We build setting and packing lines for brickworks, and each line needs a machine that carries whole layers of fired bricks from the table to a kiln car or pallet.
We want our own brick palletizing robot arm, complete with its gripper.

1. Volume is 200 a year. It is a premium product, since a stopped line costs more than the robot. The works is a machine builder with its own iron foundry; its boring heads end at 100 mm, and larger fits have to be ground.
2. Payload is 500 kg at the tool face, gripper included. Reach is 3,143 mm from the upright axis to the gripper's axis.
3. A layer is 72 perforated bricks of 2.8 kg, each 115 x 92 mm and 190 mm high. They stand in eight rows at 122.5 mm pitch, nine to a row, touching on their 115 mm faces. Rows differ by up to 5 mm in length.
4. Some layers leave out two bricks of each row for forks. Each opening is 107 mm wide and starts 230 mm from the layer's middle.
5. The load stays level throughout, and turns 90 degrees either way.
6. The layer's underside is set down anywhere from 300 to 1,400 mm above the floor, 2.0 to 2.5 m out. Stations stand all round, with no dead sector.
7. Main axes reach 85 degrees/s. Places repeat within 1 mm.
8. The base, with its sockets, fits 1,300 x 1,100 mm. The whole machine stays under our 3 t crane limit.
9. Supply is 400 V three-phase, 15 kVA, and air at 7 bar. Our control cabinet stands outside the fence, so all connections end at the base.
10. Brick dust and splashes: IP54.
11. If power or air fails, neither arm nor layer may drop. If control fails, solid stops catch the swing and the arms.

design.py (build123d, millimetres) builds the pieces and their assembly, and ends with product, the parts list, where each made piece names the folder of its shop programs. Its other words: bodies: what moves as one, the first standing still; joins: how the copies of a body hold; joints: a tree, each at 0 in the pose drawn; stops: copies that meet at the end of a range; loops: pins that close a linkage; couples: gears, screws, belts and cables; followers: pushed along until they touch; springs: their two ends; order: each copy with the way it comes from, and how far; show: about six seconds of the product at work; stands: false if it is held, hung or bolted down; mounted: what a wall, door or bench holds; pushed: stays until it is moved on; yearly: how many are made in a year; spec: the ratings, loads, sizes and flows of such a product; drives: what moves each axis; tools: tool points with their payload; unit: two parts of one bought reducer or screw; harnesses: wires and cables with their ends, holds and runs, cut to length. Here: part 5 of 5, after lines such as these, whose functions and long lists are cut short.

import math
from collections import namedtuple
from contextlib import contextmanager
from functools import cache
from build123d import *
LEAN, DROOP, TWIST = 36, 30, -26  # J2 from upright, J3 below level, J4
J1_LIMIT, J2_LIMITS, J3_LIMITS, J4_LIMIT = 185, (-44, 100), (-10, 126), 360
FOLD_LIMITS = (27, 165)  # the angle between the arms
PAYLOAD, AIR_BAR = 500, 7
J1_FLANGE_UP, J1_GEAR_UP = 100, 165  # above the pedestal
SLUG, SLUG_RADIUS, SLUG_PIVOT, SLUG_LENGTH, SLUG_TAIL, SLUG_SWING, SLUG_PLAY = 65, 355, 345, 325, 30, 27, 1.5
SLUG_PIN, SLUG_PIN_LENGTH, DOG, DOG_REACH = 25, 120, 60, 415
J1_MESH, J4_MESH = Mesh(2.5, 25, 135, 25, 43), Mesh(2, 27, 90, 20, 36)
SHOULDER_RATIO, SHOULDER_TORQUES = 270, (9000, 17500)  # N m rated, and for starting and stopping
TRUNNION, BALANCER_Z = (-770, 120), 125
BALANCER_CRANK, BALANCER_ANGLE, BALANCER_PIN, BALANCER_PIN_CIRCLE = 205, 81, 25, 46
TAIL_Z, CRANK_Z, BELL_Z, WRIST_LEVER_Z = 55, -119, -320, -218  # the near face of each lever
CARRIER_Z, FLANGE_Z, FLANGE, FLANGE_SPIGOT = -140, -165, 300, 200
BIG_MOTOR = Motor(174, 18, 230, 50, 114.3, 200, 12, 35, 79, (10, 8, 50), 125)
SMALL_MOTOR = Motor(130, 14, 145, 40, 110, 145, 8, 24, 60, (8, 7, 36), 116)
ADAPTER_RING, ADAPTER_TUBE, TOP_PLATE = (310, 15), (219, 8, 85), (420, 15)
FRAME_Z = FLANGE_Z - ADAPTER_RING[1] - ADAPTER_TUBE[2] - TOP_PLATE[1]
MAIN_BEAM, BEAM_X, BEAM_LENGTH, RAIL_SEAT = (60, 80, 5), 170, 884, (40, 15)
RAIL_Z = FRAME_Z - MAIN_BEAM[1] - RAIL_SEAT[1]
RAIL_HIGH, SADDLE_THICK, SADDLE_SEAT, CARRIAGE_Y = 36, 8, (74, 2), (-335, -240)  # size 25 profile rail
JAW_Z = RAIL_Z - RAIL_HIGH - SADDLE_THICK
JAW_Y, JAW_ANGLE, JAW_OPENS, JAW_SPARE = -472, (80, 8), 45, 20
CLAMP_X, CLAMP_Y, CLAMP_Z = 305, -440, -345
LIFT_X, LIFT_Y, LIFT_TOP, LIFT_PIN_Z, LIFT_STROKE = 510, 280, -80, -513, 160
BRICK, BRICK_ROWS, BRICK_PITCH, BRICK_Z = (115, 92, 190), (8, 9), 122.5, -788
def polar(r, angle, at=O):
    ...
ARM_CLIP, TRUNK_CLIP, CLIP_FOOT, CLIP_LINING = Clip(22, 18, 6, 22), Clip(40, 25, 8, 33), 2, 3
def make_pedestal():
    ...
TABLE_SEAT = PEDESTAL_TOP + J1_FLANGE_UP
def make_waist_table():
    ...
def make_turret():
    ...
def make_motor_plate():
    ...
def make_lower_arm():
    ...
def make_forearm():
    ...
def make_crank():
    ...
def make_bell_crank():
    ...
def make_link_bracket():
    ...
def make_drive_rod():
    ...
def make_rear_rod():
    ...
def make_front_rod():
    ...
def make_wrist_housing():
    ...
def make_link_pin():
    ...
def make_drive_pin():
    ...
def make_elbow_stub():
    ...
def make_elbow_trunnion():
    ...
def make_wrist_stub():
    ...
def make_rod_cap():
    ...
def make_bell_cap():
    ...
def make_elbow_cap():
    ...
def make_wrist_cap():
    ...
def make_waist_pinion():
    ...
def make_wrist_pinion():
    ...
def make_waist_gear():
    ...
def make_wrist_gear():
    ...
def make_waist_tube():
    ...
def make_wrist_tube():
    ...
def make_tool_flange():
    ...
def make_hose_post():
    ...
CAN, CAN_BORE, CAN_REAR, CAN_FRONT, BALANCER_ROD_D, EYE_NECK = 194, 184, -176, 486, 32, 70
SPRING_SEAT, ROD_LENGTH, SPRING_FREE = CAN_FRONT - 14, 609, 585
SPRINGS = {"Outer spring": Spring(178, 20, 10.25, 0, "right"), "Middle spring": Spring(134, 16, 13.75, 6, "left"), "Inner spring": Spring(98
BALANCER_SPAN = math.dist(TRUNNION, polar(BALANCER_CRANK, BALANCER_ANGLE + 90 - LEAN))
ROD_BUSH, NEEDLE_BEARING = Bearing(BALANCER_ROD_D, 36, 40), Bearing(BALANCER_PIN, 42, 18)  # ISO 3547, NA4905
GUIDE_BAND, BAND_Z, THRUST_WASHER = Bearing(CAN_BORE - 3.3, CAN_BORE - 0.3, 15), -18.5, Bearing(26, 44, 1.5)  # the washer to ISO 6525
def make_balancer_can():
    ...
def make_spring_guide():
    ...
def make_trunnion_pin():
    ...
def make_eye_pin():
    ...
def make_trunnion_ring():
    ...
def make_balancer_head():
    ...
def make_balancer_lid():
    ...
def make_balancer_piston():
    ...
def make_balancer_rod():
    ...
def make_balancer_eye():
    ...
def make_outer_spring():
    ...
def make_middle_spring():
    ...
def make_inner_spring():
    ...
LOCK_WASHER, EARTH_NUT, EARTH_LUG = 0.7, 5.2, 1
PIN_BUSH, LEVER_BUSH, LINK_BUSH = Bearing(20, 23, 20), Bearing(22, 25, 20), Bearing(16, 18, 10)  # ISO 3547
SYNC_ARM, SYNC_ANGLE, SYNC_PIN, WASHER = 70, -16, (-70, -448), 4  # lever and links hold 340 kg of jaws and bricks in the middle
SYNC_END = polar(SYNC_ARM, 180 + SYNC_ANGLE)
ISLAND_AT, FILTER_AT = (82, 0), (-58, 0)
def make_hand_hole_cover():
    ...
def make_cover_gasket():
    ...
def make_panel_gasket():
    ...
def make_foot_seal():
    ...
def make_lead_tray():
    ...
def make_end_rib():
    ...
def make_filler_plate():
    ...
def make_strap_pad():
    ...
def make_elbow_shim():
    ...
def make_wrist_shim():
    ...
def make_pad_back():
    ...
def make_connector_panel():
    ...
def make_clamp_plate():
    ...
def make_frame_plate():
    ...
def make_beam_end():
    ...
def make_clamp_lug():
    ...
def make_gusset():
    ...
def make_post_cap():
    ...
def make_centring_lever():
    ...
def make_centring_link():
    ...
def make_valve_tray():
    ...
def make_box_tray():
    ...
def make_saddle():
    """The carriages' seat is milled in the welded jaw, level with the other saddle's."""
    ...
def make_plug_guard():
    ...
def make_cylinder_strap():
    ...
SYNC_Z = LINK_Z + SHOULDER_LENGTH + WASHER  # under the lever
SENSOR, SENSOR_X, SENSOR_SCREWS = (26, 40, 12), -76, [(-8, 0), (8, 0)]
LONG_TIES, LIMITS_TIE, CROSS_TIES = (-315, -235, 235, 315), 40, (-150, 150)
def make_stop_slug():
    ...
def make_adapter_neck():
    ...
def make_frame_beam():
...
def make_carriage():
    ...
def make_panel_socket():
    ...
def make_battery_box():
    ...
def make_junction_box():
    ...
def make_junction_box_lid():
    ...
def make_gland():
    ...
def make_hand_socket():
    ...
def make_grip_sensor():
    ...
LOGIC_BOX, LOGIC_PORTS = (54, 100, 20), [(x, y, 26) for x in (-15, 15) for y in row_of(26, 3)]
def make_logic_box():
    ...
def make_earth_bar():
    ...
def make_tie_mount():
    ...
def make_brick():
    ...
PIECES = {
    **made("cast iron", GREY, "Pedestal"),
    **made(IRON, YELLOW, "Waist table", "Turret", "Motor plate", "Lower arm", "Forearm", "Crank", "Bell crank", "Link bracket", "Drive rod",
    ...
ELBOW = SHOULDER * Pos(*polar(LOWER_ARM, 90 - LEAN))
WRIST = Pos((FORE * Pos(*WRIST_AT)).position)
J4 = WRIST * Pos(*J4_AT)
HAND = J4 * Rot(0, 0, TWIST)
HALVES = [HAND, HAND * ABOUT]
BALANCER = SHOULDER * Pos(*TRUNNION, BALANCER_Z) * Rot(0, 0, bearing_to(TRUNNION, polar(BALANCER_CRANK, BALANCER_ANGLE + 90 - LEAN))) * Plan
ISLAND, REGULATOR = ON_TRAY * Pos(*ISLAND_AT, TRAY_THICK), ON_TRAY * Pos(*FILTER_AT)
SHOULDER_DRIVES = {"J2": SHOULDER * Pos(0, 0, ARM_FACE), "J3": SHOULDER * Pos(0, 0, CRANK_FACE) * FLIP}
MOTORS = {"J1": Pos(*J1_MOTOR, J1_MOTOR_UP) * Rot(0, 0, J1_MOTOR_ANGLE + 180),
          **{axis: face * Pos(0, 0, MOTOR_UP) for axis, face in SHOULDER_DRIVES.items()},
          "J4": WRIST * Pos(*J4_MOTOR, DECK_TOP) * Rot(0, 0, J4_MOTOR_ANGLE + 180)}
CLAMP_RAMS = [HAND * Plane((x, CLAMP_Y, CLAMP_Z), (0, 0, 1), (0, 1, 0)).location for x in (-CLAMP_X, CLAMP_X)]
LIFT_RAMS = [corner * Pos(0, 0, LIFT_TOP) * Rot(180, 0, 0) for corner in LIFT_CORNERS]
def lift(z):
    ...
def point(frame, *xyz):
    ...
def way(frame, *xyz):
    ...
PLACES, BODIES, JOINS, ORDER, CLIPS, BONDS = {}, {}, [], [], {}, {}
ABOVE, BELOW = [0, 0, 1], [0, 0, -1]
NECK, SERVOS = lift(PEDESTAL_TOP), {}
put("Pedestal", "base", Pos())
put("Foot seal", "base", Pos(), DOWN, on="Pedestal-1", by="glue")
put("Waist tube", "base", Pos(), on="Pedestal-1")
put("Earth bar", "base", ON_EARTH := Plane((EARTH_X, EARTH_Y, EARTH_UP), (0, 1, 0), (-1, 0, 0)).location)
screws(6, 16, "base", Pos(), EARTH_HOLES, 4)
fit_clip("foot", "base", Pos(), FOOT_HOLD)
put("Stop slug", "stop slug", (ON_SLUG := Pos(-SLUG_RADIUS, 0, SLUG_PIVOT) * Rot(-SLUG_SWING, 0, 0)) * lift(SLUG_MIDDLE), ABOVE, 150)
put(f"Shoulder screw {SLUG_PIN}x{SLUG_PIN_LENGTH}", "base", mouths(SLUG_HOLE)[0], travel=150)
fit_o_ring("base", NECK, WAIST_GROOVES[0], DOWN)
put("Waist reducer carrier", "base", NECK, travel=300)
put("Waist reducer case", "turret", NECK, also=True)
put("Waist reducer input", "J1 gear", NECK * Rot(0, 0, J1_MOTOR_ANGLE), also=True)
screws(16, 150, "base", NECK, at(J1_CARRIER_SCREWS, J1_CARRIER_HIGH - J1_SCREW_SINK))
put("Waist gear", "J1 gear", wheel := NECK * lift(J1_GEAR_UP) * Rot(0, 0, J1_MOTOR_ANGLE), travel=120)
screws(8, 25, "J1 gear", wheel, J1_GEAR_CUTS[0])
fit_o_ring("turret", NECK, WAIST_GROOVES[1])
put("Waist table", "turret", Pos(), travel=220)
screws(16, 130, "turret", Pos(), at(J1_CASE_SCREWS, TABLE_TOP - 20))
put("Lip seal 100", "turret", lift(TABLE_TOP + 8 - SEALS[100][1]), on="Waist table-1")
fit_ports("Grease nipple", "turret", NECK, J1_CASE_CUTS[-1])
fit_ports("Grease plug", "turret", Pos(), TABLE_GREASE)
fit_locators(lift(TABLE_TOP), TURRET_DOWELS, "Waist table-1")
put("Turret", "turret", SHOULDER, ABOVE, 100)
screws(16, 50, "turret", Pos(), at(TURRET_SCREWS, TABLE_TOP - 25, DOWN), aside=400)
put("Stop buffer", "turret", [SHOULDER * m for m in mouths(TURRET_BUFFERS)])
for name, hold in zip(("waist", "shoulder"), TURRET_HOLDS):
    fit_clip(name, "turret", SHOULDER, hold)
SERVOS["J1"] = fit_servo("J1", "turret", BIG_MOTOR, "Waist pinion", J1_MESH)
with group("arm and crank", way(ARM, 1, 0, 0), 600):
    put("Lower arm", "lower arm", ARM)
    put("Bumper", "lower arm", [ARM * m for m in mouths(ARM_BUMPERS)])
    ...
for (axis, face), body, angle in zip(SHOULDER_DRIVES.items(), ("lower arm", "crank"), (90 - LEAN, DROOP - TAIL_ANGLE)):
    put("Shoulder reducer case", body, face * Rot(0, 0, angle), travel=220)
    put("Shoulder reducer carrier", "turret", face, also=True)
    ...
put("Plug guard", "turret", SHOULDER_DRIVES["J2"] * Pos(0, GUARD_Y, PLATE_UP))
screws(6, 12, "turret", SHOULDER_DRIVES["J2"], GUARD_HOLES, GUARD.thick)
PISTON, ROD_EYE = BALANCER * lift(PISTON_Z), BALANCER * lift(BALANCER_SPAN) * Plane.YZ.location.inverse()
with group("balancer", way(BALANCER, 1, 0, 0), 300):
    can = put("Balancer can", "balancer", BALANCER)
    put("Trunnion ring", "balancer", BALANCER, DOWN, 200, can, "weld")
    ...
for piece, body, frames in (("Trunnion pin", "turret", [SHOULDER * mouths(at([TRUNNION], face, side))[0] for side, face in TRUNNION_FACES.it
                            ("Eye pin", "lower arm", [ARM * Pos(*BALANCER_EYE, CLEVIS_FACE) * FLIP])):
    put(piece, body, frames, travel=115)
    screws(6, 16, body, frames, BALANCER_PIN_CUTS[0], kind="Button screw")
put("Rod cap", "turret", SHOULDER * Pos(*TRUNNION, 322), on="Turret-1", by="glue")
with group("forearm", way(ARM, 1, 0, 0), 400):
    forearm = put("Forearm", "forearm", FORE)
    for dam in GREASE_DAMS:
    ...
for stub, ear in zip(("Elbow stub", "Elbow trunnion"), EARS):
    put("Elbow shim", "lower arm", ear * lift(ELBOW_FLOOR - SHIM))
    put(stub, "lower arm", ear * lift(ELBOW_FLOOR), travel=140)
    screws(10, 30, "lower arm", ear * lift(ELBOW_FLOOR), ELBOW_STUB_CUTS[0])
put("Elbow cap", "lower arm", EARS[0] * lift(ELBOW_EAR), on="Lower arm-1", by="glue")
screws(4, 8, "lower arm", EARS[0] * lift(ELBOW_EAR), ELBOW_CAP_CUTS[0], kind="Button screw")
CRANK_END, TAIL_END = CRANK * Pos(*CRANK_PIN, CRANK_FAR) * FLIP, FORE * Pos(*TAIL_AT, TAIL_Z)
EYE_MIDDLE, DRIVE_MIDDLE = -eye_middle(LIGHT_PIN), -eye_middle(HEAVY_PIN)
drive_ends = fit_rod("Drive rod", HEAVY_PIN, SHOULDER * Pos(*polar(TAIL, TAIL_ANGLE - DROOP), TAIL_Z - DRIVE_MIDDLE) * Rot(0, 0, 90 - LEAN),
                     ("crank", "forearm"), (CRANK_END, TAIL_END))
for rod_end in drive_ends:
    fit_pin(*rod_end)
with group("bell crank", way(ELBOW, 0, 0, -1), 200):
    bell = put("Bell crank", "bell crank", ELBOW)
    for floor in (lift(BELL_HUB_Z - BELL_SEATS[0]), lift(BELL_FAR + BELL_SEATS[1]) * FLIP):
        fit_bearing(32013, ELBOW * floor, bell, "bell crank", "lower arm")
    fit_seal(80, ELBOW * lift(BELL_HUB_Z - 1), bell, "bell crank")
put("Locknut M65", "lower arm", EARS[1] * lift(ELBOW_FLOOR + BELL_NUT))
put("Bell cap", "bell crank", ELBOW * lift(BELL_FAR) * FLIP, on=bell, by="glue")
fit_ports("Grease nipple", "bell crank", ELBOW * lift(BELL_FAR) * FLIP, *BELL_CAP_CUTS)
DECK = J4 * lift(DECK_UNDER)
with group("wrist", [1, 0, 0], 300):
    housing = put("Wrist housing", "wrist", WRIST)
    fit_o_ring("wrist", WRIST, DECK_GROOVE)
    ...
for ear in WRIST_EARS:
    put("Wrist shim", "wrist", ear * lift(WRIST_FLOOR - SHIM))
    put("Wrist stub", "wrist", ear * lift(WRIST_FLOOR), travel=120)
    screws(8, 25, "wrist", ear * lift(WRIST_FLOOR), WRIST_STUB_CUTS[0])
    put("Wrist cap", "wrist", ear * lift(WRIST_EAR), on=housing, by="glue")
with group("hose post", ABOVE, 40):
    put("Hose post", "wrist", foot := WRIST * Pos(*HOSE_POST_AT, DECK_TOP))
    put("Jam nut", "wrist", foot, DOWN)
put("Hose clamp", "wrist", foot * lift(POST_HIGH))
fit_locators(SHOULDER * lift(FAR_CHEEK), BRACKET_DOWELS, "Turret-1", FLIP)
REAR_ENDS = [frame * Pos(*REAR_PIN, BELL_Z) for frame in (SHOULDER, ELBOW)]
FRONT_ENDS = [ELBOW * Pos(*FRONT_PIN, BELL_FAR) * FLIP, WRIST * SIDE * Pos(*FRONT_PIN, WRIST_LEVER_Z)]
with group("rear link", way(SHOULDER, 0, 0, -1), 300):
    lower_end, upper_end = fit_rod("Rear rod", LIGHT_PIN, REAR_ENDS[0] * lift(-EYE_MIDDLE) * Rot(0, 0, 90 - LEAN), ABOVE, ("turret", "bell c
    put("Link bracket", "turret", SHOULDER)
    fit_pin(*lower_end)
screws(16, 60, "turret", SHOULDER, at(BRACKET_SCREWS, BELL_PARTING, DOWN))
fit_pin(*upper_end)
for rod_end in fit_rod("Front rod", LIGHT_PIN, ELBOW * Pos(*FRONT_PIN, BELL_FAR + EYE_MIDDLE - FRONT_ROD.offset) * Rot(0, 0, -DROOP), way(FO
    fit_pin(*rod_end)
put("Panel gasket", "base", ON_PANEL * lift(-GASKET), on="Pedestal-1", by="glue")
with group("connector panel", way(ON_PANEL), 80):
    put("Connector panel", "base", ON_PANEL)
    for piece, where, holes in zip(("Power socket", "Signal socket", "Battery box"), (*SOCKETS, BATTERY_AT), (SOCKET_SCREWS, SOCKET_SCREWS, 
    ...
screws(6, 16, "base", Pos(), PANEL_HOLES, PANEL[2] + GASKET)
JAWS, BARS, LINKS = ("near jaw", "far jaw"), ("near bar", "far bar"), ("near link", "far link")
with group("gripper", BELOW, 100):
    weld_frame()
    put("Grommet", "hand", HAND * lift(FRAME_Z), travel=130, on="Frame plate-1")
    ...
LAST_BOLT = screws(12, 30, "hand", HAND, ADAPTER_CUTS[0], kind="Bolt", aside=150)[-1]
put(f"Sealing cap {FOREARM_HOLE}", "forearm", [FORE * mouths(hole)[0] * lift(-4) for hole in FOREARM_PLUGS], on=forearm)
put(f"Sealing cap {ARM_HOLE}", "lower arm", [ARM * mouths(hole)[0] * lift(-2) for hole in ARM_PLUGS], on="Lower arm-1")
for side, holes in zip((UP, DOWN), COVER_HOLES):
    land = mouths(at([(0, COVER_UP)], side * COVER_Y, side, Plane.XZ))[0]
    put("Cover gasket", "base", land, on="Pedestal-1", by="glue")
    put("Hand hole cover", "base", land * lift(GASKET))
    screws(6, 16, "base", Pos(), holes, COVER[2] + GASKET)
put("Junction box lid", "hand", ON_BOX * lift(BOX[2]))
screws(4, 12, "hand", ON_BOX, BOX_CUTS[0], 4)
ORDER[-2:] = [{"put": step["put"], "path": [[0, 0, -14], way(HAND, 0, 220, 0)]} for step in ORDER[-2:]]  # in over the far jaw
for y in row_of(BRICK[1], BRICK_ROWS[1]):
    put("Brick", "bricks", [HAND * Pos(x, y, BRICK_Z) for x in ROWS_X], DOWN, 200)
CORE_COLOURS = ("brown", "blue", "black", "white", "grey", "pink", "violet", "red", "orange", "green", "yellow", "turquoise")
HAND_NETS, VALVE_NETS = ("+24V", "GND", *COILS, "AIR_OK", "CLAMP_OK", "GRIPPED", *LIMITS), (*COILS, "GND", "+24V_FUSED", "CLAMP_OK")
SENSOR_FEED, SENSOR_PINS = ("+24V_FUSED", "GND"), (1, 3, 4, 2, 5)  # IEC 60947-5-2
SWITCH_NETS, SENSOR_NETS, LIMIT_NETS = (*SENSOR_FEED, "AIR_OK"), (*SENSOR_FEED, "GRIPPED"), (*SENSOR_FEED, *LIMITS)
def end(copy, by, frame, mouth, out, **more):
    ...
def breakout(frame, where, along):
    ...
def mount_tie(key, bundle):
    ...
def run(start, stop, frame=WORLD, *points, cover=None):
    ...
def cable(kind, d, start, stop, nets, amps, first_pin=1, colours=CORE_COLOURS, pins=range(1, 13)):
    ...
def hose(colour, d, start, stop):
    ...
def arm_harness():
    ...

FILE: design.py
def hand_harness():
    """From the rotary joint to the gripper, which comes off once this plug and this push-in fitting are undone."""
    ends = {"rotor air": end("Swivel rotor-1", "fitting", HAND, SWIVEL_OUTLET, BELOW, after="Swivel rotor-1"),
            "rotor lead": end("Swivel rotor-1", "lead", HAND, SWIVEL_LEAD, BELOW),
            "regulator": end("Air regulator-1", "fitting", REGULATOR, FILTER_INLET, (0, 1, 0)), "hand plug": end("Hand socket-1", "M12 12", HAND_SOCKET, (0, 0, 16), ABOVE)}
    holds = {"tube": breakout(HAND, (0, 0, -70), BELOW), "hand": {"by": "Grommet-1", **breakout(HAND, (0, 0, FRAME_Z + TOP_PLATE[1] + 32), BELOW)}}
    return {"name": "Hand", "after": LAST_BOLT, "ends": ends, "holds": holds,
            "runs": [run("tube", "rotor air"), run("tube", "rotor lead"), run("tube", "hand", cover="blue sleeve"), run("hand", "regulator"), run("hand", "hand plug")],
            "cables": [hose("blue", 10, "rotor air", "regulator"), cable("12x0.25 cable", 7, "rotor lead", "hand plug", HAND_NETS, 0.8)]}


def on_board(ref):
    return {"board": "Hand board-1", "ref": ref, "fitted_in_place": True}


def gripper_lead(name, ref, nets, plug, mount, *points, first=(), **pins):
    """From the hand board through its gland to a tie mount, and on to its unit."""
    holds = {f"{name} gland": {"by": f"Gland-{list(ENTRIES).index(name) + 1}", **breakout(ENTRIES[name], (0, 0, 9), BELOW)}, f"{name} tie": mount_tie(mount, 6)}
    return {"name": f"{name.title()} lead", "after": "Grip sensor-1", "ends": {"board": on_board(ref), name: plug}, "holds": holds,
            "runs": [run("board", f"{name} gland"), run(*holds, HAND, *first), run(f"{name} tie", name, HAND, *points)],
            "cables": [cable(f"{len(nets)}x0.25 cable", 6, "board", name, nets, 0.3, **pins)]}


def switch_leads(s):
    """The cylinders' switches at one end of the gripper, under its lead tray to the logic box. The jaws move together, so one switch serves both."""
    ports, ledges = [port for port in LOGIC_PORTS if s * port[0] > 0], [f"{where} ledge" for where in ("near", "middle", "far")]
    holds = {**{name: mount_tie(("ledge", s, k), 6) for k, name in enumerate(ledges)}, **{name: mount_tie((name, s), 8) for name in ("beam", "tray")}}
    switches = [(f"{bar} {state}", "Lift switch", 2 * (s + 1 + j) + k, j, pin, hold)
                for j, (bar, hold) in enumerate(zip(BARS, (ledges[0], "beam"))) for k, (state, pin) in enumerate((("up", 4), ("down", 2)), 1)]
    ends, cables = {}, []
    runs = [run(*ledges[:2]), run(*ledges[1:]), run(ledges[2], "beam", HAND, (s * 405, 300, -292), cover="sleeve"), run("beam", "tray", cover="sleeve")]
    for name, piece, number, port, pin, hold in switches + [("jaws open", "Clamp switch", 1, 2, 4, ledges[2])] * (s < 0):
        if (plug := f"port {port + 1}") not in ends:
            ends[plug] = end("Logic box-1", "M8 4", ON_LOGIC, ports[port], ABOVE, exit=way(HAND, s, 0, 0), keyed="numbered sleeves")
            runs.append(run("tray", plug))
        ends[name] = end(f"{piece}-{number}", "lead", PLACES[piece][number - 1], (0, 0, SWITCH[2]), ABOVE)
        runs.append(run(hold, name))
        cables.append(cable("3x0.14 PUR robot cable", 3, name, plug, (*SENSOR_FEED, f"{piece} {number}".upper().replace(" ", "_")), 0.02, pins=(1, 3, pin)))
    return {"name": f"{'Rear' if s < 0 else 'Front'} switch leads", "ends": ends, "holds": holds, "runs": runs, "cables": cables}


def hose_pair(cylinder, frame, ram, station, colours, holds, ways):
    """Both hoses of a cylinder. ways gives the points of the runs to the first hold, from hold to hold, and to each port."""
    name, d = cylinder.replace(" cylinder-", " ").lower(), 10 if ram is CLAMP_RAM else 8
    holds = {f"{name} tie {k}": mount_tie(key, 1.7 * d) for k, key in enumerate(holds, 1)}
    ties, ends, runs, cables = list(holds), {}, [], []
    for port, (letter, colour) in enumerate(zip("ab", colours)):
        valve, fitting = f"{name} valve {letter}", f"{name} port {letter}"
        ends |= {valve: end("Valve island-1", "fitting", ISLAND, valve_port(station, port), ABOVE), fitting: end(cylinder, "fitting", frame, ram_ports(ram)[port], (1, 0, 0))}
        x, y, z = ways[0]
        runs += [run(ties[0], valve, HAND, (x, y + 30 * port, z - 18 * port)), run(ties[-1], fitting, HAND, *ways[port - 2])]
        cables.append(hose(colour, d, valve, fitting))
    return {"name": f"{name.title()} hoses", "ends": ends, "holds": holds, "runs": runs + [run(*ties, HAND, ways[1]) for _ in ties[1:]], "cables": cables}


def gripper_hoses():
    hoses, middle = [], ISLAND_AT[0]
    for k, s in enumerate((-1, 1)):
        stations = (2, 0, 1) if s < 0 else (3, 5, 4)
        for port, letter in enumerate("ab"):
            name, hold = f"clamp {k + 1} port {letter}", f"clamp {k + 1} tie"
            ends = {"valve": end("Valve island-1", "fitting", ISLAND, valve_port(stations[0], port), ABOVE),
                    name: end(f"Clamp cylinder-{k + 1}", "fitting", CLAMP_RAMS[k], ram_ports(CLAMP_RAM)[port], (1, 0, 0))}
            runs = ([run("valve", name, HAND, (middle + s * 50, -400, -155), (s * 250, -385, -160))],
                    [run("valve", hold, HAND, (middle + s * 60, -365, -170)), run(hold, name, HAND, (s * 275, -100, -190), (s * CLAMP_X, 60, -150))])[port]
            hoses.append({"name": f"Clamp {k + 1} hose {letter}", "ends": ends, "holds": {hold: mount_tie(("long", LONG_TIES[k + 1]), 10)} if port else {},
                          "runs": runs, "cables": [hose("blue", 10, *ends)]})
        for j, y in enumerate(CROSS_TIES):
            n, holds = 2 * k + j, [("long", LONG_TIES[3 * k])] * j + [(s, y)]
            ways = [(middle + s * 110, (-320, -385)[j], -155), (s * 320, 80, -210), [(s * 520, y, -200), (s * 620, 1.5 * y, -165)], [(s * 520, y, -260), (s * 620, 1.5 * y, -350)]]
            hoses.append(hose_pair(f"Lift cylinder-{n + 1}", LIFT_RAMS[n], LIFT_RAM, stations[j + 1], (("blue", "blue"), ("black", "red"))[k], holds, ways))
    ends = {"regulator": end("Air regulator-1", "fitting", REGULATOR, FILTER_OUTLET, ABOVE), "island": end("Valve island-1", "fitting", ISLAND, ISLAND_INLET, ABOVE)}
    return [*hoses, {"name": "Island hose", "ends": ends, "runs": [run("regulator", "island", HAND, (-25, -375, -160))], "cables": [hose("blue", 10, *ends)]}]


HARNESSES = [arm_harness(), hand_harness(),
             {"name": "Socket lead", "after": "Hand board-1", "ends": {"socket": end("Hand socket-1", "lead", HAND_SOCKET, (0, 0, -6), BELOW), "board": on_board("J1")},
              "runs": [run("board", "socket")],
              "wires": [[net, f"socket.{pin}", f"board.{pin}", f"AWG24 {colour}", 0.8] for pin, (net, colour) in enumerate(zip(HAND_NETS, CORE_COLOURS), 1)]},
             gripper_lead("valve", "J2", VALVE_NETS, end("Valve island-1", "M12 8", ISLAND, ISLAND_SOCKET, ABOVE, exit=way(HAND, 0, 1, 0)), ("plate", 1),
                          (62, -190, -310), (40, -232, -250), (22, -260, -200)),
             gripper_lead("switch", "J3", SWITCH_NETS, end("Air regulator-1", "M12 4", REGULATOR, FILTER_SOCKET, (0, 1, 0)), ("plate", 0), pins=SENSOR_PINS),
             gripper_lead("sensor", "J4", SENSOR_NETS, end("Grip sensor-1", "lead", ON_BRIDGE, (0, -12, SENSOR[2]), ABOVE), ("plate", 2)),
             gripper_lead("limits", "J5", LIMIT_NETS, end("Logic box-1", "M8 5", ON_LOGIC, LOGIC_PORTS[-1], ABOVE), ("beam", 0),
                          (-10, 345, -180), first=[(-LIMITS_TIE, 228, -285), (-LIMITS_TIE, 228, -230)], pins=SENSOR_PINS),
             switch_leads(-1), switch_leads(1), *gripper_hoses()]


def copies(piece, shape):
    return [place * shape for place in PLACES[piece]]


if __name__ == "__main__":
    assembly = Compound(children=[
        *copies("Pedestal", make_pedestal()),  # Pedestal
        *copies("Foot seal", make_foot_seal()),  # Foot seal
        *copies("Waist tube", make_waist_tube()),  # Waist tube
        *copies("Earth bar", make_earth_bar()),  # Earth bar
        *copies("Screw M6x16", make_screw(6, 16)),  # Screw M6x16
        *copies("Stop slug", make_stop_slug()),  # Stop slug
        *copies("Shoulder screw 25x120", make_shoulder_screw(SLUG_PIN, SLUG_PIN_LENGTH)),  # Shoulder screw 25x120
        *copies("O-ring 408", make_o_ring(408)),  # O-ring 408
        *copies("Waist reducer carrier", make_waist_carrier()),  # Waist reducer carrier
        *copies("Waist reducer case", make_waist_case()),  # Waist reducer case
        *copies("Waist reducer input", make_waist_input()),  # Waist reducer input
        *copies("Screw M16x150", make_screw(16, 150)),  # Screw M16x150
        *copies("Waist gear", make_waist_gear()),  # Waist gear
        *copies("Screw M8x25", make_screw(8, 25)),  # Screw M8x25
        *copies("O-ring 500", make_o_ring(500)),  # O-ring 500
        *copies("Waist table", make_waist_table()),  # Waist table
        *copies("Screw M16x130", make_screw(16, 130)),  # Screw M16x130
        *copies("Lip seal 100", make_lip_seal(100)),  # Lip seal 100
        *copies("Grease nipple", make_grease_nipple()),  # Grease nipple
        *copies("Grease plug", make_screw(8, 8)),  # Grease plug
        *copies("Dowel 12x30", make_dowel(12, 30)),  # Dowel 12x30
        *copies("Diamond pin 12x30", make_diamond_pin(12, 30, 15)),  # Diamond pin 12x30
        *copies("Turret", make_turret()),  # Turret
        *copies("Screw M16x50", make_screw(16, 50)),  # Screw M16x50
        *copies("Stop buffer", make_stop_buffer()),  # Stop buffer
        *copies("Main O-ring", make_o_ring(BIG_MOTOR.ring)),  # Main O-ring
        *copies("Main servo", make_servo(BIG_MOTOR)),  # Main servo
        *copies("Main rotor", make_rotor(BIG_MOTOR)),  # Main rotor
        *copies("Main pulse coder", make_pulse_coder(BIG_MOTOR)),  # Main pulse coder
        *copies("Screw M4x16", make_screw(4, 16)),  # Screw M4x16
        *copies("Main key", make_shaft_key(BIG_MOTOR)),  # Main key
        *copies("Waist pinion", make_waist_pinion()),  # Waist pinion
        *copies("Main end washer", make_ring(9, 45, 4)),  # Main end washer
        *copies("Screw M8x20", make_screw(8, 20)),  # Screw M8x20
        *copies("Screw M12x35", make_screw(12, 35)),  # Screw M12x35
        *copies("Lower arm", make_lower_arm()),  # Lower arm
        *copies("Bumper", make_bumper()),  # Bumper
        *copies("Crank", make_crank()),  # Crank
        *copies("Hub bearing inner", make_hub_ring(False)),  # Hub bearing inner
        *copies("Hub bearing outer", make_hub_ring(True)),  # Hub bearing outer
        *copies("Shoulder reducer case", make_shoulder_case()),  # Shoulder reducer case
        *copies("Shoulder reducer carrier", make_shoulder_carrier()),  # Shoulder reducer carrier
        *copies("Screw M12x55", make_screw(12, 55)),  # Screw M12x55
        *copies("O-ring 234", make_o_ring(234)),  # O-ring 234
        *copies("Motor plate", make_motor_plate()),  # Motor plate
        *copies("Lip seal 60", make_lip_seal(60)),  # Lip seal 60
        *copies("Screw M12x70", make_screw(12, 70)),  # Screw M12x70
        *copies("Screw M16x45", make_screw(16, 45)),  # Screw M16x45
        *copies("Shoulder reducer input", make_input_gear()),  # Shoulder reducer input
        *copies("Screw M8x55", make_screw(8, 55)),  # Screw M8x55
        *copies("Cable clamp 22", make_cable_clamp(ARM_CLIP)),  # Cable clamp 22
        *copies("Cable clamp 40", make_cable_clamp(TRUNK_CLIP)),  # Cable clamp 40
        *copies("Screw M8x16", make_screw(8, 16)),  # Screw M8x16
        *copies("Plug guard", make_plug_guard()),  # Plug guard
        *copies("Screw M6x12", make_screw(6, 12)),  # Screw M6x12
        *copies("Balancer can", make_balancer_can()),  # Balancer can
        *copies("Trunnion ring", make_trunnion_ring()),  # Trunnion ring
        *copies("Balancer head", make_balancer_head()),  # Balancer head
        *copies("Spring guide", make_spring_guide()),  # Spring guide
        *copies("Outer spring", make_outer_spring()),  # Outer spring
        *copies("Middle spring", make_middle_spring()),  # Middle spring
        *copies("Inner spring", make_inner_spring()),  # Inner spring
        *copies("Balancer rod", make_balancer_rod()),  # Balancer rod
        *copies("Balancer piston", make_balancer_piston()),  # Balancer piston
        *copies("Stop nut M24", make_stop_nut(24, 21.5)),  # Stop nut M24
        *copies("Guide band", make_ring(*GUIDE_BAND)),  # Guide band
        *copies("Balancer lid", make_balancer_lid()),  # Balancer lid
        *copies("Rod bush", make_bush(ROD_BUSH)),  # Rod bush
        *copies("Balancer eye", make_balancer_eye()),  # Balancer eye
        *copies("Needle bearing outer", make_needle_ring(True)),  # Needle bearing outer
        *copies("Needle bearing inner", make_needle_ring(False)),  # Needle bearing inner
        *copies("Thrust washer", make_ring(*THRUST_WASHER)),  # Thrust washer
        *copies("Trunnion pin", make_trunnion_pin()),  # Trunnion pin
        *copies("Button screw M6x16", make_button_screw(6, 16)),  # Button screw M6x16
        *copies("Eye pin", make_eye_pin()),  # Eye pin
        *copies("Rod cap", make_rod_cap()),  # Rod cap
        *copies("Forearm", make_forearm()),  # Forearm
        *copies("Sealing cap 130", make_sealing_cap(130)),  # Sealing cap 130
        *copies("Sealing cap 90", make_sealing_cap(90)),  # Sealing cap 90
        *copies("Bearing cup 32018", make_cup(32018)),  # Bearing cup 32018
        *copies("Bearing cone 32018", make_cone(32018)),  # Bearing cone 32018
        *copies("Bearing cup 32013", make_cup(32013)),  # Bearing cup 32013
        *copies("Bearing cone 32013", make_cone(32013)),  # Bearing cone 32013
        *copies("Lip seal 110", make_lip_seal(110)),  # Lip seal 110
        *copies("Lip seal 80", make_lip_seal(80)),  # Lip seal 80
        *copies("Elbow shim", make_elbow_shim()),  # Elbow shim
        *copies("Elbow stub", make_elbow_stub()),  # Elbow stub
        *copies("Screw M10x30", make_screw(10, 30)),  # Screw M10x30
        *copies("Elbow trunnion", make_elbow_trunnion()),  # Elbow trunnion
        *copies("Elbow cap", make_elbow_cap()),  # Elbow cap
        *copies("Drive rod", make_drive_rod()),  # Drive rod
        *copies("Drive pin", make_drive_pin()),  # Drive pin
        *copies("Painted screw M10x30", make_screw(10, 30)),  # Painted screw M10x30
        *copies("Locknut M65", make_locknut(65, 85, 12)),  # Locknut M65
        *copies("Bell cap", make_bell_cap()),  # Bell cap
        *copies("Bell crank", make_bell_crank()),  # Bell crank
        *copies("Wrist housing", make_wrist_housing()),  # Wrist housing
        *copies("O-ring 258", make_o_ring(258)),  # O-ring 258
        *copies("Wrist reducer case", make_wrist_case()),  # Wrist reducer case
        *copies("Wrist reducer carrier", make_wrist_carrier()),  # Wrist reducer carrier
        *copies("Wrist reducer input", make_wrist_input()),  # Wrist reducer input
        *copies("Wrist gear", make_wrist_gear()),  # Wrist gear
        *copies("Screw M6x20", make_screw(6, 20)),  # Screw M6x20
        *copies("Screw M10x75", make_screw(10, 75)),  # Screw M10x75
        *copies("O-ring 132", make_o_ring(132)),  # O-ring 132
        *copies("Tool flange", make_tool_flange()),  # Tool flange
        *copies("Wrist tube", make_wrist_tube()),  # Wrist tube
        *copies("Dowel 10x24", make_dowel(10, 24)),  # Dowel 10x24
        *copies("Diamond pin 10x24", make_diamond_pin(10, 24, 14)),  # Diamond pin 10x24
        *copies("Screw M12x50", make_screw(12, 50)),  # Screw M12x50
        *copies("Dowel 10x60", make_dowel(10, 60)),  # Dowel 10x60
        *copies("Swivel rotor", make_swivel_rotor()),  # Swivel rotor
        *copies("Swivel stator", make_swivel_stator()),  # Swivel stator
        *copies("Set screw", make_set_screw()),  # Set screw
        *copies("Wrist O-ring", make_o_ring(SMALL_MOTOR.ring)),  # Wrist O-ring
        *copies("Wrist servo", make_servo(SMALL_MOTOR)),  # Wrist servo
        *copies("Wrist rotor", make_rotor(SMALL_MOTOR)),  # Wrist rotor
        *copies("Wrist pulse coder", make_pulse_coder(SMALL_MOTOR)),  # Wrist pulse coder
        *copies("Wrist key", make_shaft_key(SMALL_MOTOR)),  # Wrist key
        *copies("Wrist pinion", make_wrist_pinion()),  # Wrist pinion
        *copies("Wrist end washer", make_ring(9, 34, 4)),  # Wrist end washer
        *copies("Wrist shim", make_wrist_shim()),  # Wrist shim
        *copies("Wrist stub", make_wrist_stub()),  # Wrist stub
        *copies("Wrist cap", make_wrist_cap()),  # Wrist cap
        *copies("Hose post", make_hose_post()),  # Hose post
        *copies("Jam nut", make_nut(16, 8)),  # Jam nut
        *copies("Hose clamp", make_hose_clamp()),  # Hose clamp
        *copies("Rear rod", make_rear_rod()),  # Rear rod
        *copies("Bearing cup 32010", make_cup(32010)),  # Bearing cup 32010
        *copies("Bearing cone 32010", make_cone(32010)),  # Bearing cone 32010
        *copies("Link bracket", make_link_bracket()),  # Link bracket
        *copies("Link pin", make_link_pin()),  # Link pin
        *copies("Painted screw M8x25", make_screw(8, 25)),  # Painted screw M8x25
        *copies("Locknut M50", make_locknut(50, 70, 11)),  # Locknut M50
        *copies("Screw M16x60", make_screw(16, 60)),  # Screw M16x60
        *copies("Front rod", make_front_rod()),  # Front rod
        *copies("Panel gasket", make_panel_gasket()),  # Panel gasket
        *copies("Connector panel", make_connector_panel()),  # Connector panel
        *copies("Power socket", make_panel_socket()),  # Power socket
        *copies("Screw M4x8", make_screw(4, 8)),  # Screw M4x8
        *copies("Signal socket", make_panel_socket()),  # Signal socket
        *copies("Battery box", make_battery_box()),  # Battery box
        *copies("Air inlet", make_air_inlet()),  # Air inlet
        *copies("Inlet nut", make_nut(20, 6)),  # Inlet nut
        *copies("Earth stud", make_screw(6, 20)),  # Earth stud
        *copies("Lock washer", make_ring(6.4, 11, LOCK_WASHER)),  # Lock washer
        *copies("Nut M6", make_nut(6, 5.2)),  # Nut M6
        *copies("Adapter neck", make_adapter_neck()),  # Adapter neck
        *copies("Adapter ring", make_adapter_ring()),  # Adapter ring
        *copies("Frame plate", make_frame_plate()),  # Frame plate
        *copies("Frame beam", make_frame_beam()),  # Frame beam
        *copies("Rail seat", make_rail_seat()),  # Rail seat
        *copies("Bridge", make_bridge()),  # Bridge
        *copies("Pivot boss", make_pivot_boss()),  # Pivot boss
        *copies("Long beam", make_long_beam()),  # Long beam
        *copies("Cross beam", make_cross_beam()),  # Cross beam
        *copies("Cylinder post", make_cylinder_post()),  # Cylinder post
        *copies("Post cap", make_post_cap()),  # Post cap
        *copies("Grommet", make_grommet()),  # Grommet
        *copies("Lead tray", make_lead_tray()),  # Lead tray
        *copies("Tie mount", make_tie_mount()),  # Tie mount
        *copies("Button screw M4x8", make_button_screw(4, 8)),  # Button screw M4x8
        *copies("Guide rail", make_rail()),  # Guide rail
        *copies("Screw M6x25", make_screw(6, 25)),  # Screw M6x25
        *copies("Guide carriage", make_carriage()),  # Guide carriage
        *copies("Beam end", make_beam_end()),  # Beam end
        *copies("End rib", make_end_rib()),  # End rib
        *copies("Valve tray", make_valve_tray()),  # Valve tray
        *copies("Box tray", make_box_tray()),  # Box tray
        *copies("Logic box", make_logic_box()),  # Logic box
        *copies("Screw M5x12", make_screw(5, 12)),  # Screw M5x12
        *copies("Air regulator", make_air_regulator()),  # Air regulator
        *copies("Valve island", make_valve_island()),  # Valve island
        *copies("Junction box", make_junction_box()),  # Junction box
        *copies("Screw M5x10", make_screw(5, 10)),  # Screw M5x10
        *copies("Hand socket", make_hand_socket()),  # Hand socket
        *copies("Gland", make_gland()),  # Gland
        *copies("Hand board", make_hand_board()),  # Hand board
        *copies("Screw M3x6", make_screw(3, 6)),  # Screw M3x6
        *copies("Grip sensor", make_grip_sensor()),  # Grip sensor
        *copies("Screw M4x20", make_screw(4, 20)),  # Screw M4x20
        *copies("Centring lever", make_centring_lever()),  # Centring lever
        *copies("Lever bush", make_bush(LEVER_BUSH)),  # Lever bush
        *copies("Clamp cylinder", make_barrel(CLAMP_RAM)),  # Clamp cylinder
        *copies("Clamp piston", make_piston_rod(CLAMP_RAM)),  # Clamp piston
        *copies("Clamp switch", make_cylinder_switch()),  # Clamp switch
        *copies("Jaw beam", make_jaw_beam()),  # Jaw beam
        *copies("Gusset", make_gusset()),  # Gusset
        *copies("Jaw brace", make_jaw_brace()),  # Jaw brace
        *copies("Saddle", make_saddle()),  # Saddle
        *copies("Clamp lug", make_clamp_lug()),  # Clamp lug
        *copies("Link pad", make_link_pad()),  # Link pad

        *copies("Buffer block", make_buffer_block()),  # Buffer block
        *copies("Pin bush", make_bush(PIN_BUSH)),  # Pin bush
        *copies("Clamp plate", make_clamp_plate()),  # Clamp plate
        *copies("Filler plate", make_filler_plate()),  # Filler plate
        *copies("Bolt M8x16", make_bolt(8, 16)),  # Bolt M8x16
        *copies("Pad block", make_pad_block()),  # Pad block
        *copies("Button screw M6x20", make_button_screw(6, 20)),  # Button screw M6x20
        *copies("Clamp pad", make_clamp_pad()),  # Clamp pad
        *copies("Link washer", make_ring(16.2, 30, WASHER)),  # Link washer
        *copies("Centring link", make_centring_link()),  # Centring link
        *copies("Link bush", make_bush(LINK_BUSH)),  # Link bush
        *copies("Shoulder screw 16x16", make_shoulder_screw(16, 16)),  # Shoulder screw 16x16
        *copies("Shoulder screw 20x40", make_shoulder_screw(20, 40)),  # Shoulder screw 20x40
        *copies("Washer M16", make_ring(*WASHERS[16])),  # Washer M16
        *copies("Stop nut M16", make_stop_nut(16, 14.8)),  # Stop nut M16
        *copies("Strap pad", make_strap_pad()),  # Strap pad
        *copies("Lift cylinder", make_barrel(LIFT_RAM)),  # Lift cylinder
        *copies("Lift piston", make_piston_rod(LIFT_RAM)),  # Lift piston
        *copies("Lift switch", make_cylinder_switch()),  # Lift switch
        *copies("Cylinder strap", make_cylinder_strap()),  # Cylinder strap
        *copies("Screw M5x8", make_screw(5, 8)),  # Screw M5x8
        *copies("Parting bar", make_parting_bar()),  # Parting bar
        *copies("Bar lug", make_bar_lug()),  # Bar lug
        *copies("Button screw M8x16", make_button_screw(8, 16)),  # Button screw M8x16
        *copies("Pad back", make_pad_back()),  # Pad back
        *copies("Bar pad", make_bar_pad()),  # Bar pad
        *copies("Button screw M4x6", make_button_screw(4, 6)),  # Button screw M4x6
        *copies("Float spring", make_float_spring()),  # Float spring
        *copies("Shoulder screw 16x60", make_shoulder_screw(16, 60)),  # Shoulder screw 16x60
        *copies("Washer M12", make_ring(*WASHERS[12])),  # Washer M12
        *copies("Stop nut M12", make_stop_nut(12, 10.8)),  # Stop nut M12
        *copies("Bolt M12x30", make_bolt(12, 30)),  # Bolt M12x30
        *copies("Sealing cap 100", make_sealing_cap(100)),  # Sealing cap 100
        *copies("Sealing cap 80", make_sealing_cap(80)),  # Sealing cap 80
        *copies("Cover gasket", make_cover_gasket()),  # Cover gasket
        *copies("Hand hole cover", make_hand_hole_cover()),  # Hand hole cover
        *copies("Junction box lid", make_junction_box_lid()),  # Junction box lid
        *copies("Screw M4x12", make_screw(4, 12)),  # Screw M4x12
        *copies("Brick", make_brick()),  # Brick
    ])

ACROSS, SET_DOWN = [0, 1, 0], 200


def hinge(name, on, moves, frame, axis=ACROSS, **more):
    return {"name": name, "type": "hinge", "on": on, "moves": moves, "at": point(frame), "axis": axis, **more}


def slide(name, on, moves, frame, axis, travel, **more):
    return {"name": name, "type": "slide", "on": on, "moves": moves, "at": point(frame), "axis": axis, "range": travel, **more}


def two_rams(ram, pulling):
    return round(2 * AIR_BAR / 10 * math.pi / 4 * (ram.bore**2 - pulling * ram.rod**2), -1)


def balancer_stroke(lean):
    return round(math.dist(TRUNNION, polar(BALANCER_CRANK, BALANCER_ANGLE + 90 - lean)) - BALANCER_SPAN)


product = {
    "name": "Brick palletizing robot",
    "yearly": 200,
    "pieces": PIECES,
    "bodies": BODIES,
    "joins": JOINS,
    "joints": [
        hinge("J1", "base", "turret", lift(TABLE_SEAT), ABOVE, range=[-J1_LIMIT, J1_LIMIT]),
        hinge("stop slug", "base", "stop slug", ON_SLUG, [1, 0, 0], range=[0, 2 * SLUG_SWING]),
        hinge("J2", "turret", "lower arm", SHOULDER_DRIVES["J2"], range=[a - LEAN for a in J2_LIMITS],
              after={"J3": J2_LIMITS[1] + 90 - FOLD_LIMITS[1] - DROOP, "J4": -TWIST}),
        hinge("J3", "turret", "crank", SHOULDER_DRIVES["J3"], range=[a - DROOP for a in J3_LIMITS],
              after={"J2": FOLD_LIMITS[1] - 90 + J3_LIMITS[0] - LEAN, "J4": -TWIST}),
        # The pivots of the linkage have no range of their own: they swing only as far as the loops take them
        hinge("elbow", "lower arm", "forearm", ELBOW),
        hinge("wrist pivot", "forearm", "wrist", WRIST),
        hinge("J4", "wrist", "hand", J4 * lift(CARRIER_Z), ABOVE, range=[-J4_LIMIT - TWIST, J4_LIMIT - TWIST]),
        hinge("crank pin", "crank", "drive rod", CRANK_END * lift(-DRIVE_MIDDLE)),
        hinge("bell pivot", "lower arm", "bell crank", ELBOW * lift(BELL_Z)),
        hinge("rear rod pin", "turret", "rear rod", REAR_ENDS[0] * lift(-EYE_MIDDLE)),
        hinge("front rod pin", "bell crank", "front rod", FRONT_ENDS[0] * lift(-EYE_MIDDLE)),
        hinge("trunnion", "turret", "balancer", BALANCER),
        slide("balancer stroke", "balancer", "balancer rod", BALANCER * lift(CAN_FRONT), way(BALANCER), [balancer_stroke(0) - 1, balancer_stroke(J2_LIMITS[1]) + 1]),
        hinge("J1 gear", "turret", "J1 gear", NECK * lift(J1_GEAR_UP), ABOVE),
        hinge("J4 gear", "wrist", "J4 gear", DECK, ABOVE),
        hinge("J1 rotor", "turret", "J1 rotor", MOTORS["J1"], ABOVE),
        hinge("J2 rotor", "turret", "J2 rotor", MOTORS["J2"]),
        hinge("J3 rotor", "turret", "J3 rotor", MOTORS["J3"]),
        hinge("J4 rotor", "wrist", "J4 rotor", MOTORS["J4"], ABOVE),
        *[slide(name, "hand", jaw, half * Pos(BEAM_X, CARRIAGE_Y[0], RAIL_Z - 12), way(half, 0, -1, 0), [-JAW_SPARE, JAW_OPENS])
          for name, jaw, half in zip(("clamp", "far jaw"), JAWS, HALVES)],
        hinge("centring lever", "hand", "centring lever", HAND * lift(SYNC_Z), ABOVE),
        *[hinge(link, "centring lever", link, half * Pos(*SYNC_END, JAW_Z + 6), ABOVE) for link, half in zip(LINKS, HALVES)],
        # The bars go down for a layer with fork openings, where they stand in for its two missing rows.
        *[slide(bar, "hand", bar, ram * lift(LIFT_RAM.body), BELOW, [0, LIFT_STROKE], after={"clamp": JAW_OPENS, "layer": SET_DOWN}) for bar, ram in zip(BARS, LIFT_RAMS)],
        slide("layer", "hand", "bricks", HAND * lift(BRICK_Z), BELOW, [0, SET_DOWN], after={"clamp": JAW_OPENS}, comes_out=True, holds_by=["Clamp pad-1", "Brick-1"]),
    ],
    "loops": [
        {"between": ["drive rod", "forearm"], "at": point(TAIL_END, 0, 0, -DRIVE_MIDDLE), "axis": ACROSS},
        {"between": ["rear rod", "bell crank"], "at": point(REAR_ENDS[1], 0, 0, -EYE_MIDDLE), "axis": ACROSS},
        {"between": ["front rod", "wrist"], "at": point(FRONT_ENDS[1], 0, 0, -EYE_MIDDLE), "axis": ACROSS},
        {"between": ["balancer rod", "lower arm"], "at": point(ROD_EYE), "axis": ACROSS},
        *[{"between": [link, jaw], "at": point(half, *SYNC_PIN, JAW_Z + 6), "axis": ABOVE} for link, jaw, half in zip(LINKS, JAWS, HALVES)],
    ],
    "stops": [
        *[{"joint": "stop slug", "at": end, "between": ["Stop slug-1", "Pedestal-1"]} for end in (0, 2 * SLUG_SWING)],
        *[{"joint": "clamp", "at": end, "between": ["Clamp piston-1", "Clamp cylinder-1"]} for end in (-JAW_SPARE, JAW_OPENS)],
        *[{"joint": bar, "at": end, "between": [f"Lift piston-{k}", f"Lift cylinder-{k}"]} for k, bar in enumerate(BARS, 1) for end in (0, LIFT_STROKE)],
    ],
    "followers": [{"joint": "stop slug", "between": ["Stop slug-1", "Waist table-1"], "pushed": True}],
    "couples": [
        {"follows": "J1 gear", "drive": "J1", "ratio": J1_MESH.ratio, "between": ["Waist reducer input-1", "Waist reducer carrier-1"], "unit": True},
        {"follows": "J1 rotor", "drive": "J1 gear", "ratio": -J1_MESH.wheel / J1_MESH.pinion, "between": ["Waist pinion-1", "Waist gear-1"]},
        *[{"follows": f"{axis} rotor", "drive": axis, "ratio": -SHOULDER_RATIO, "between": [f"Shoulder reducer input-{k}", f"Shoulder reducer case-{k}"], "unit": True}
          for k, axis in enumerate(SHOULDER_DRIVES, 1)],
        {"follows": "J4 gear", "drive": "J4", "ratio": -J4_MESH.ratio, "between": ["Wrist reducer input-1", "Wrist reducer carrier-1"], "unit": True},
        {"follows": "J4 rotor", "drive": "J4 gear", "ratio": -J4_MESH.wheel / J4_MESH.pinion, "between": ["Wrist pinion-1", "Wrist gear-1"]},
    ],
    "springs": [{"copy": f"{name}-1", "from": ["balancer rod", point(PISTON, 0, 0, spring.step)], "to": ["balancer", point(BALANCER, 0, 0, SPRING_SEAT - spring.step)]}
                for name, spring in SPRINGS.items()],
    # Motor torque x ratio x efficiency of about 0.8. The amplifiers' current limits keep each peak to what its reducer allows for starting and stopping.
    # At its worst, holding the payload asks 8400 N m of J2 (12100 without
    # the balancer) and 8500 N m of J3, three quarters of the motors' standstill torque. Each slide has two cylinders, of which one is named
    "drives": [
        *[{"joint": axis, "by": SERVOS[axis][:2], "rated": rated, "peak": peak, "speed": speed, "brake": True}
          for axis, rated, peak, speed in (("J1", 7400, 21000, 85), ("J2", *SHOULDER_TORQUES, 85), ("J3", *SHOULDER_TORQUES, 85), ("J4", 1150, 3600, 200))],
        {"joint": "clamp", "by": ["Clamp cylinder-1", "Clamp piston-1"], "rated": two_rams(CLAMP_RAM, True), "peak": two_rams(CLAMP_RAM, False), "speed": 100},
        *[{"joint": bar, "by": [f"Lift cylinder-{k}", f"Lift piston-{k}"], "rated": two_rams(LIFT_RAM, True), "peak": two_rams(LIFT_RAM, False), "speed": 300}
          for k, bar in enumerate(BARS, 1)],
    ],
    "tools": [{"on": "Tool flange-1", "at": point(HAND, 0, 0, FLANGE_Z), "payload_kg": PAYLOAD}],
    "harnesses": HARNESSES,
    "order": ORDER,
    "show": [
        {"move": {"J2": -12, "J3": -24}, "seconds": 1},
        {"move": {"J1": 100, "J4": 116, "J2": 8, "J3": -12}, "seconds": 2},
        {"move": {"J2": 22.2, "J3": 17.8}, "seconds": 1.3},
        {"move": {"clamp": JAW_OPENS}, "seconds": 0.5},
        {"move": {"J2": 15.4, "J3": 12.7, "layer": SET_DOWN}, "seconds": 0.7},
        {"move": {"near bar": LIFT_STROKE, "far bar": LIFT_STROKE}, "seconds": 0.6},
    ],
    # It is anchored inside a fenced cell, whose gate is in the stop circuit; its links carry no guards.
    "stands": False,
    "mounted": ["Pedestal-1"],
    # 2290 kg for the robot on its pedestal, without the controller, and an estimated 294 kg for the gripper.
    # Past the regulator the air runs in the hoses under "harnesses", and inside the valve island
    "spec": {"grams": 2584000, "volts": 400, "watts": 15000, "ip": 54,
             "flows": [{"of": "air", "bar": AIR_BAR, "in": point(REGULATOR * Pos(0, -3), *FILTER_INLET), "out": point(REGULATOR * lift(-3), *FILTER_OUTLET), "bore": 6}]},
}
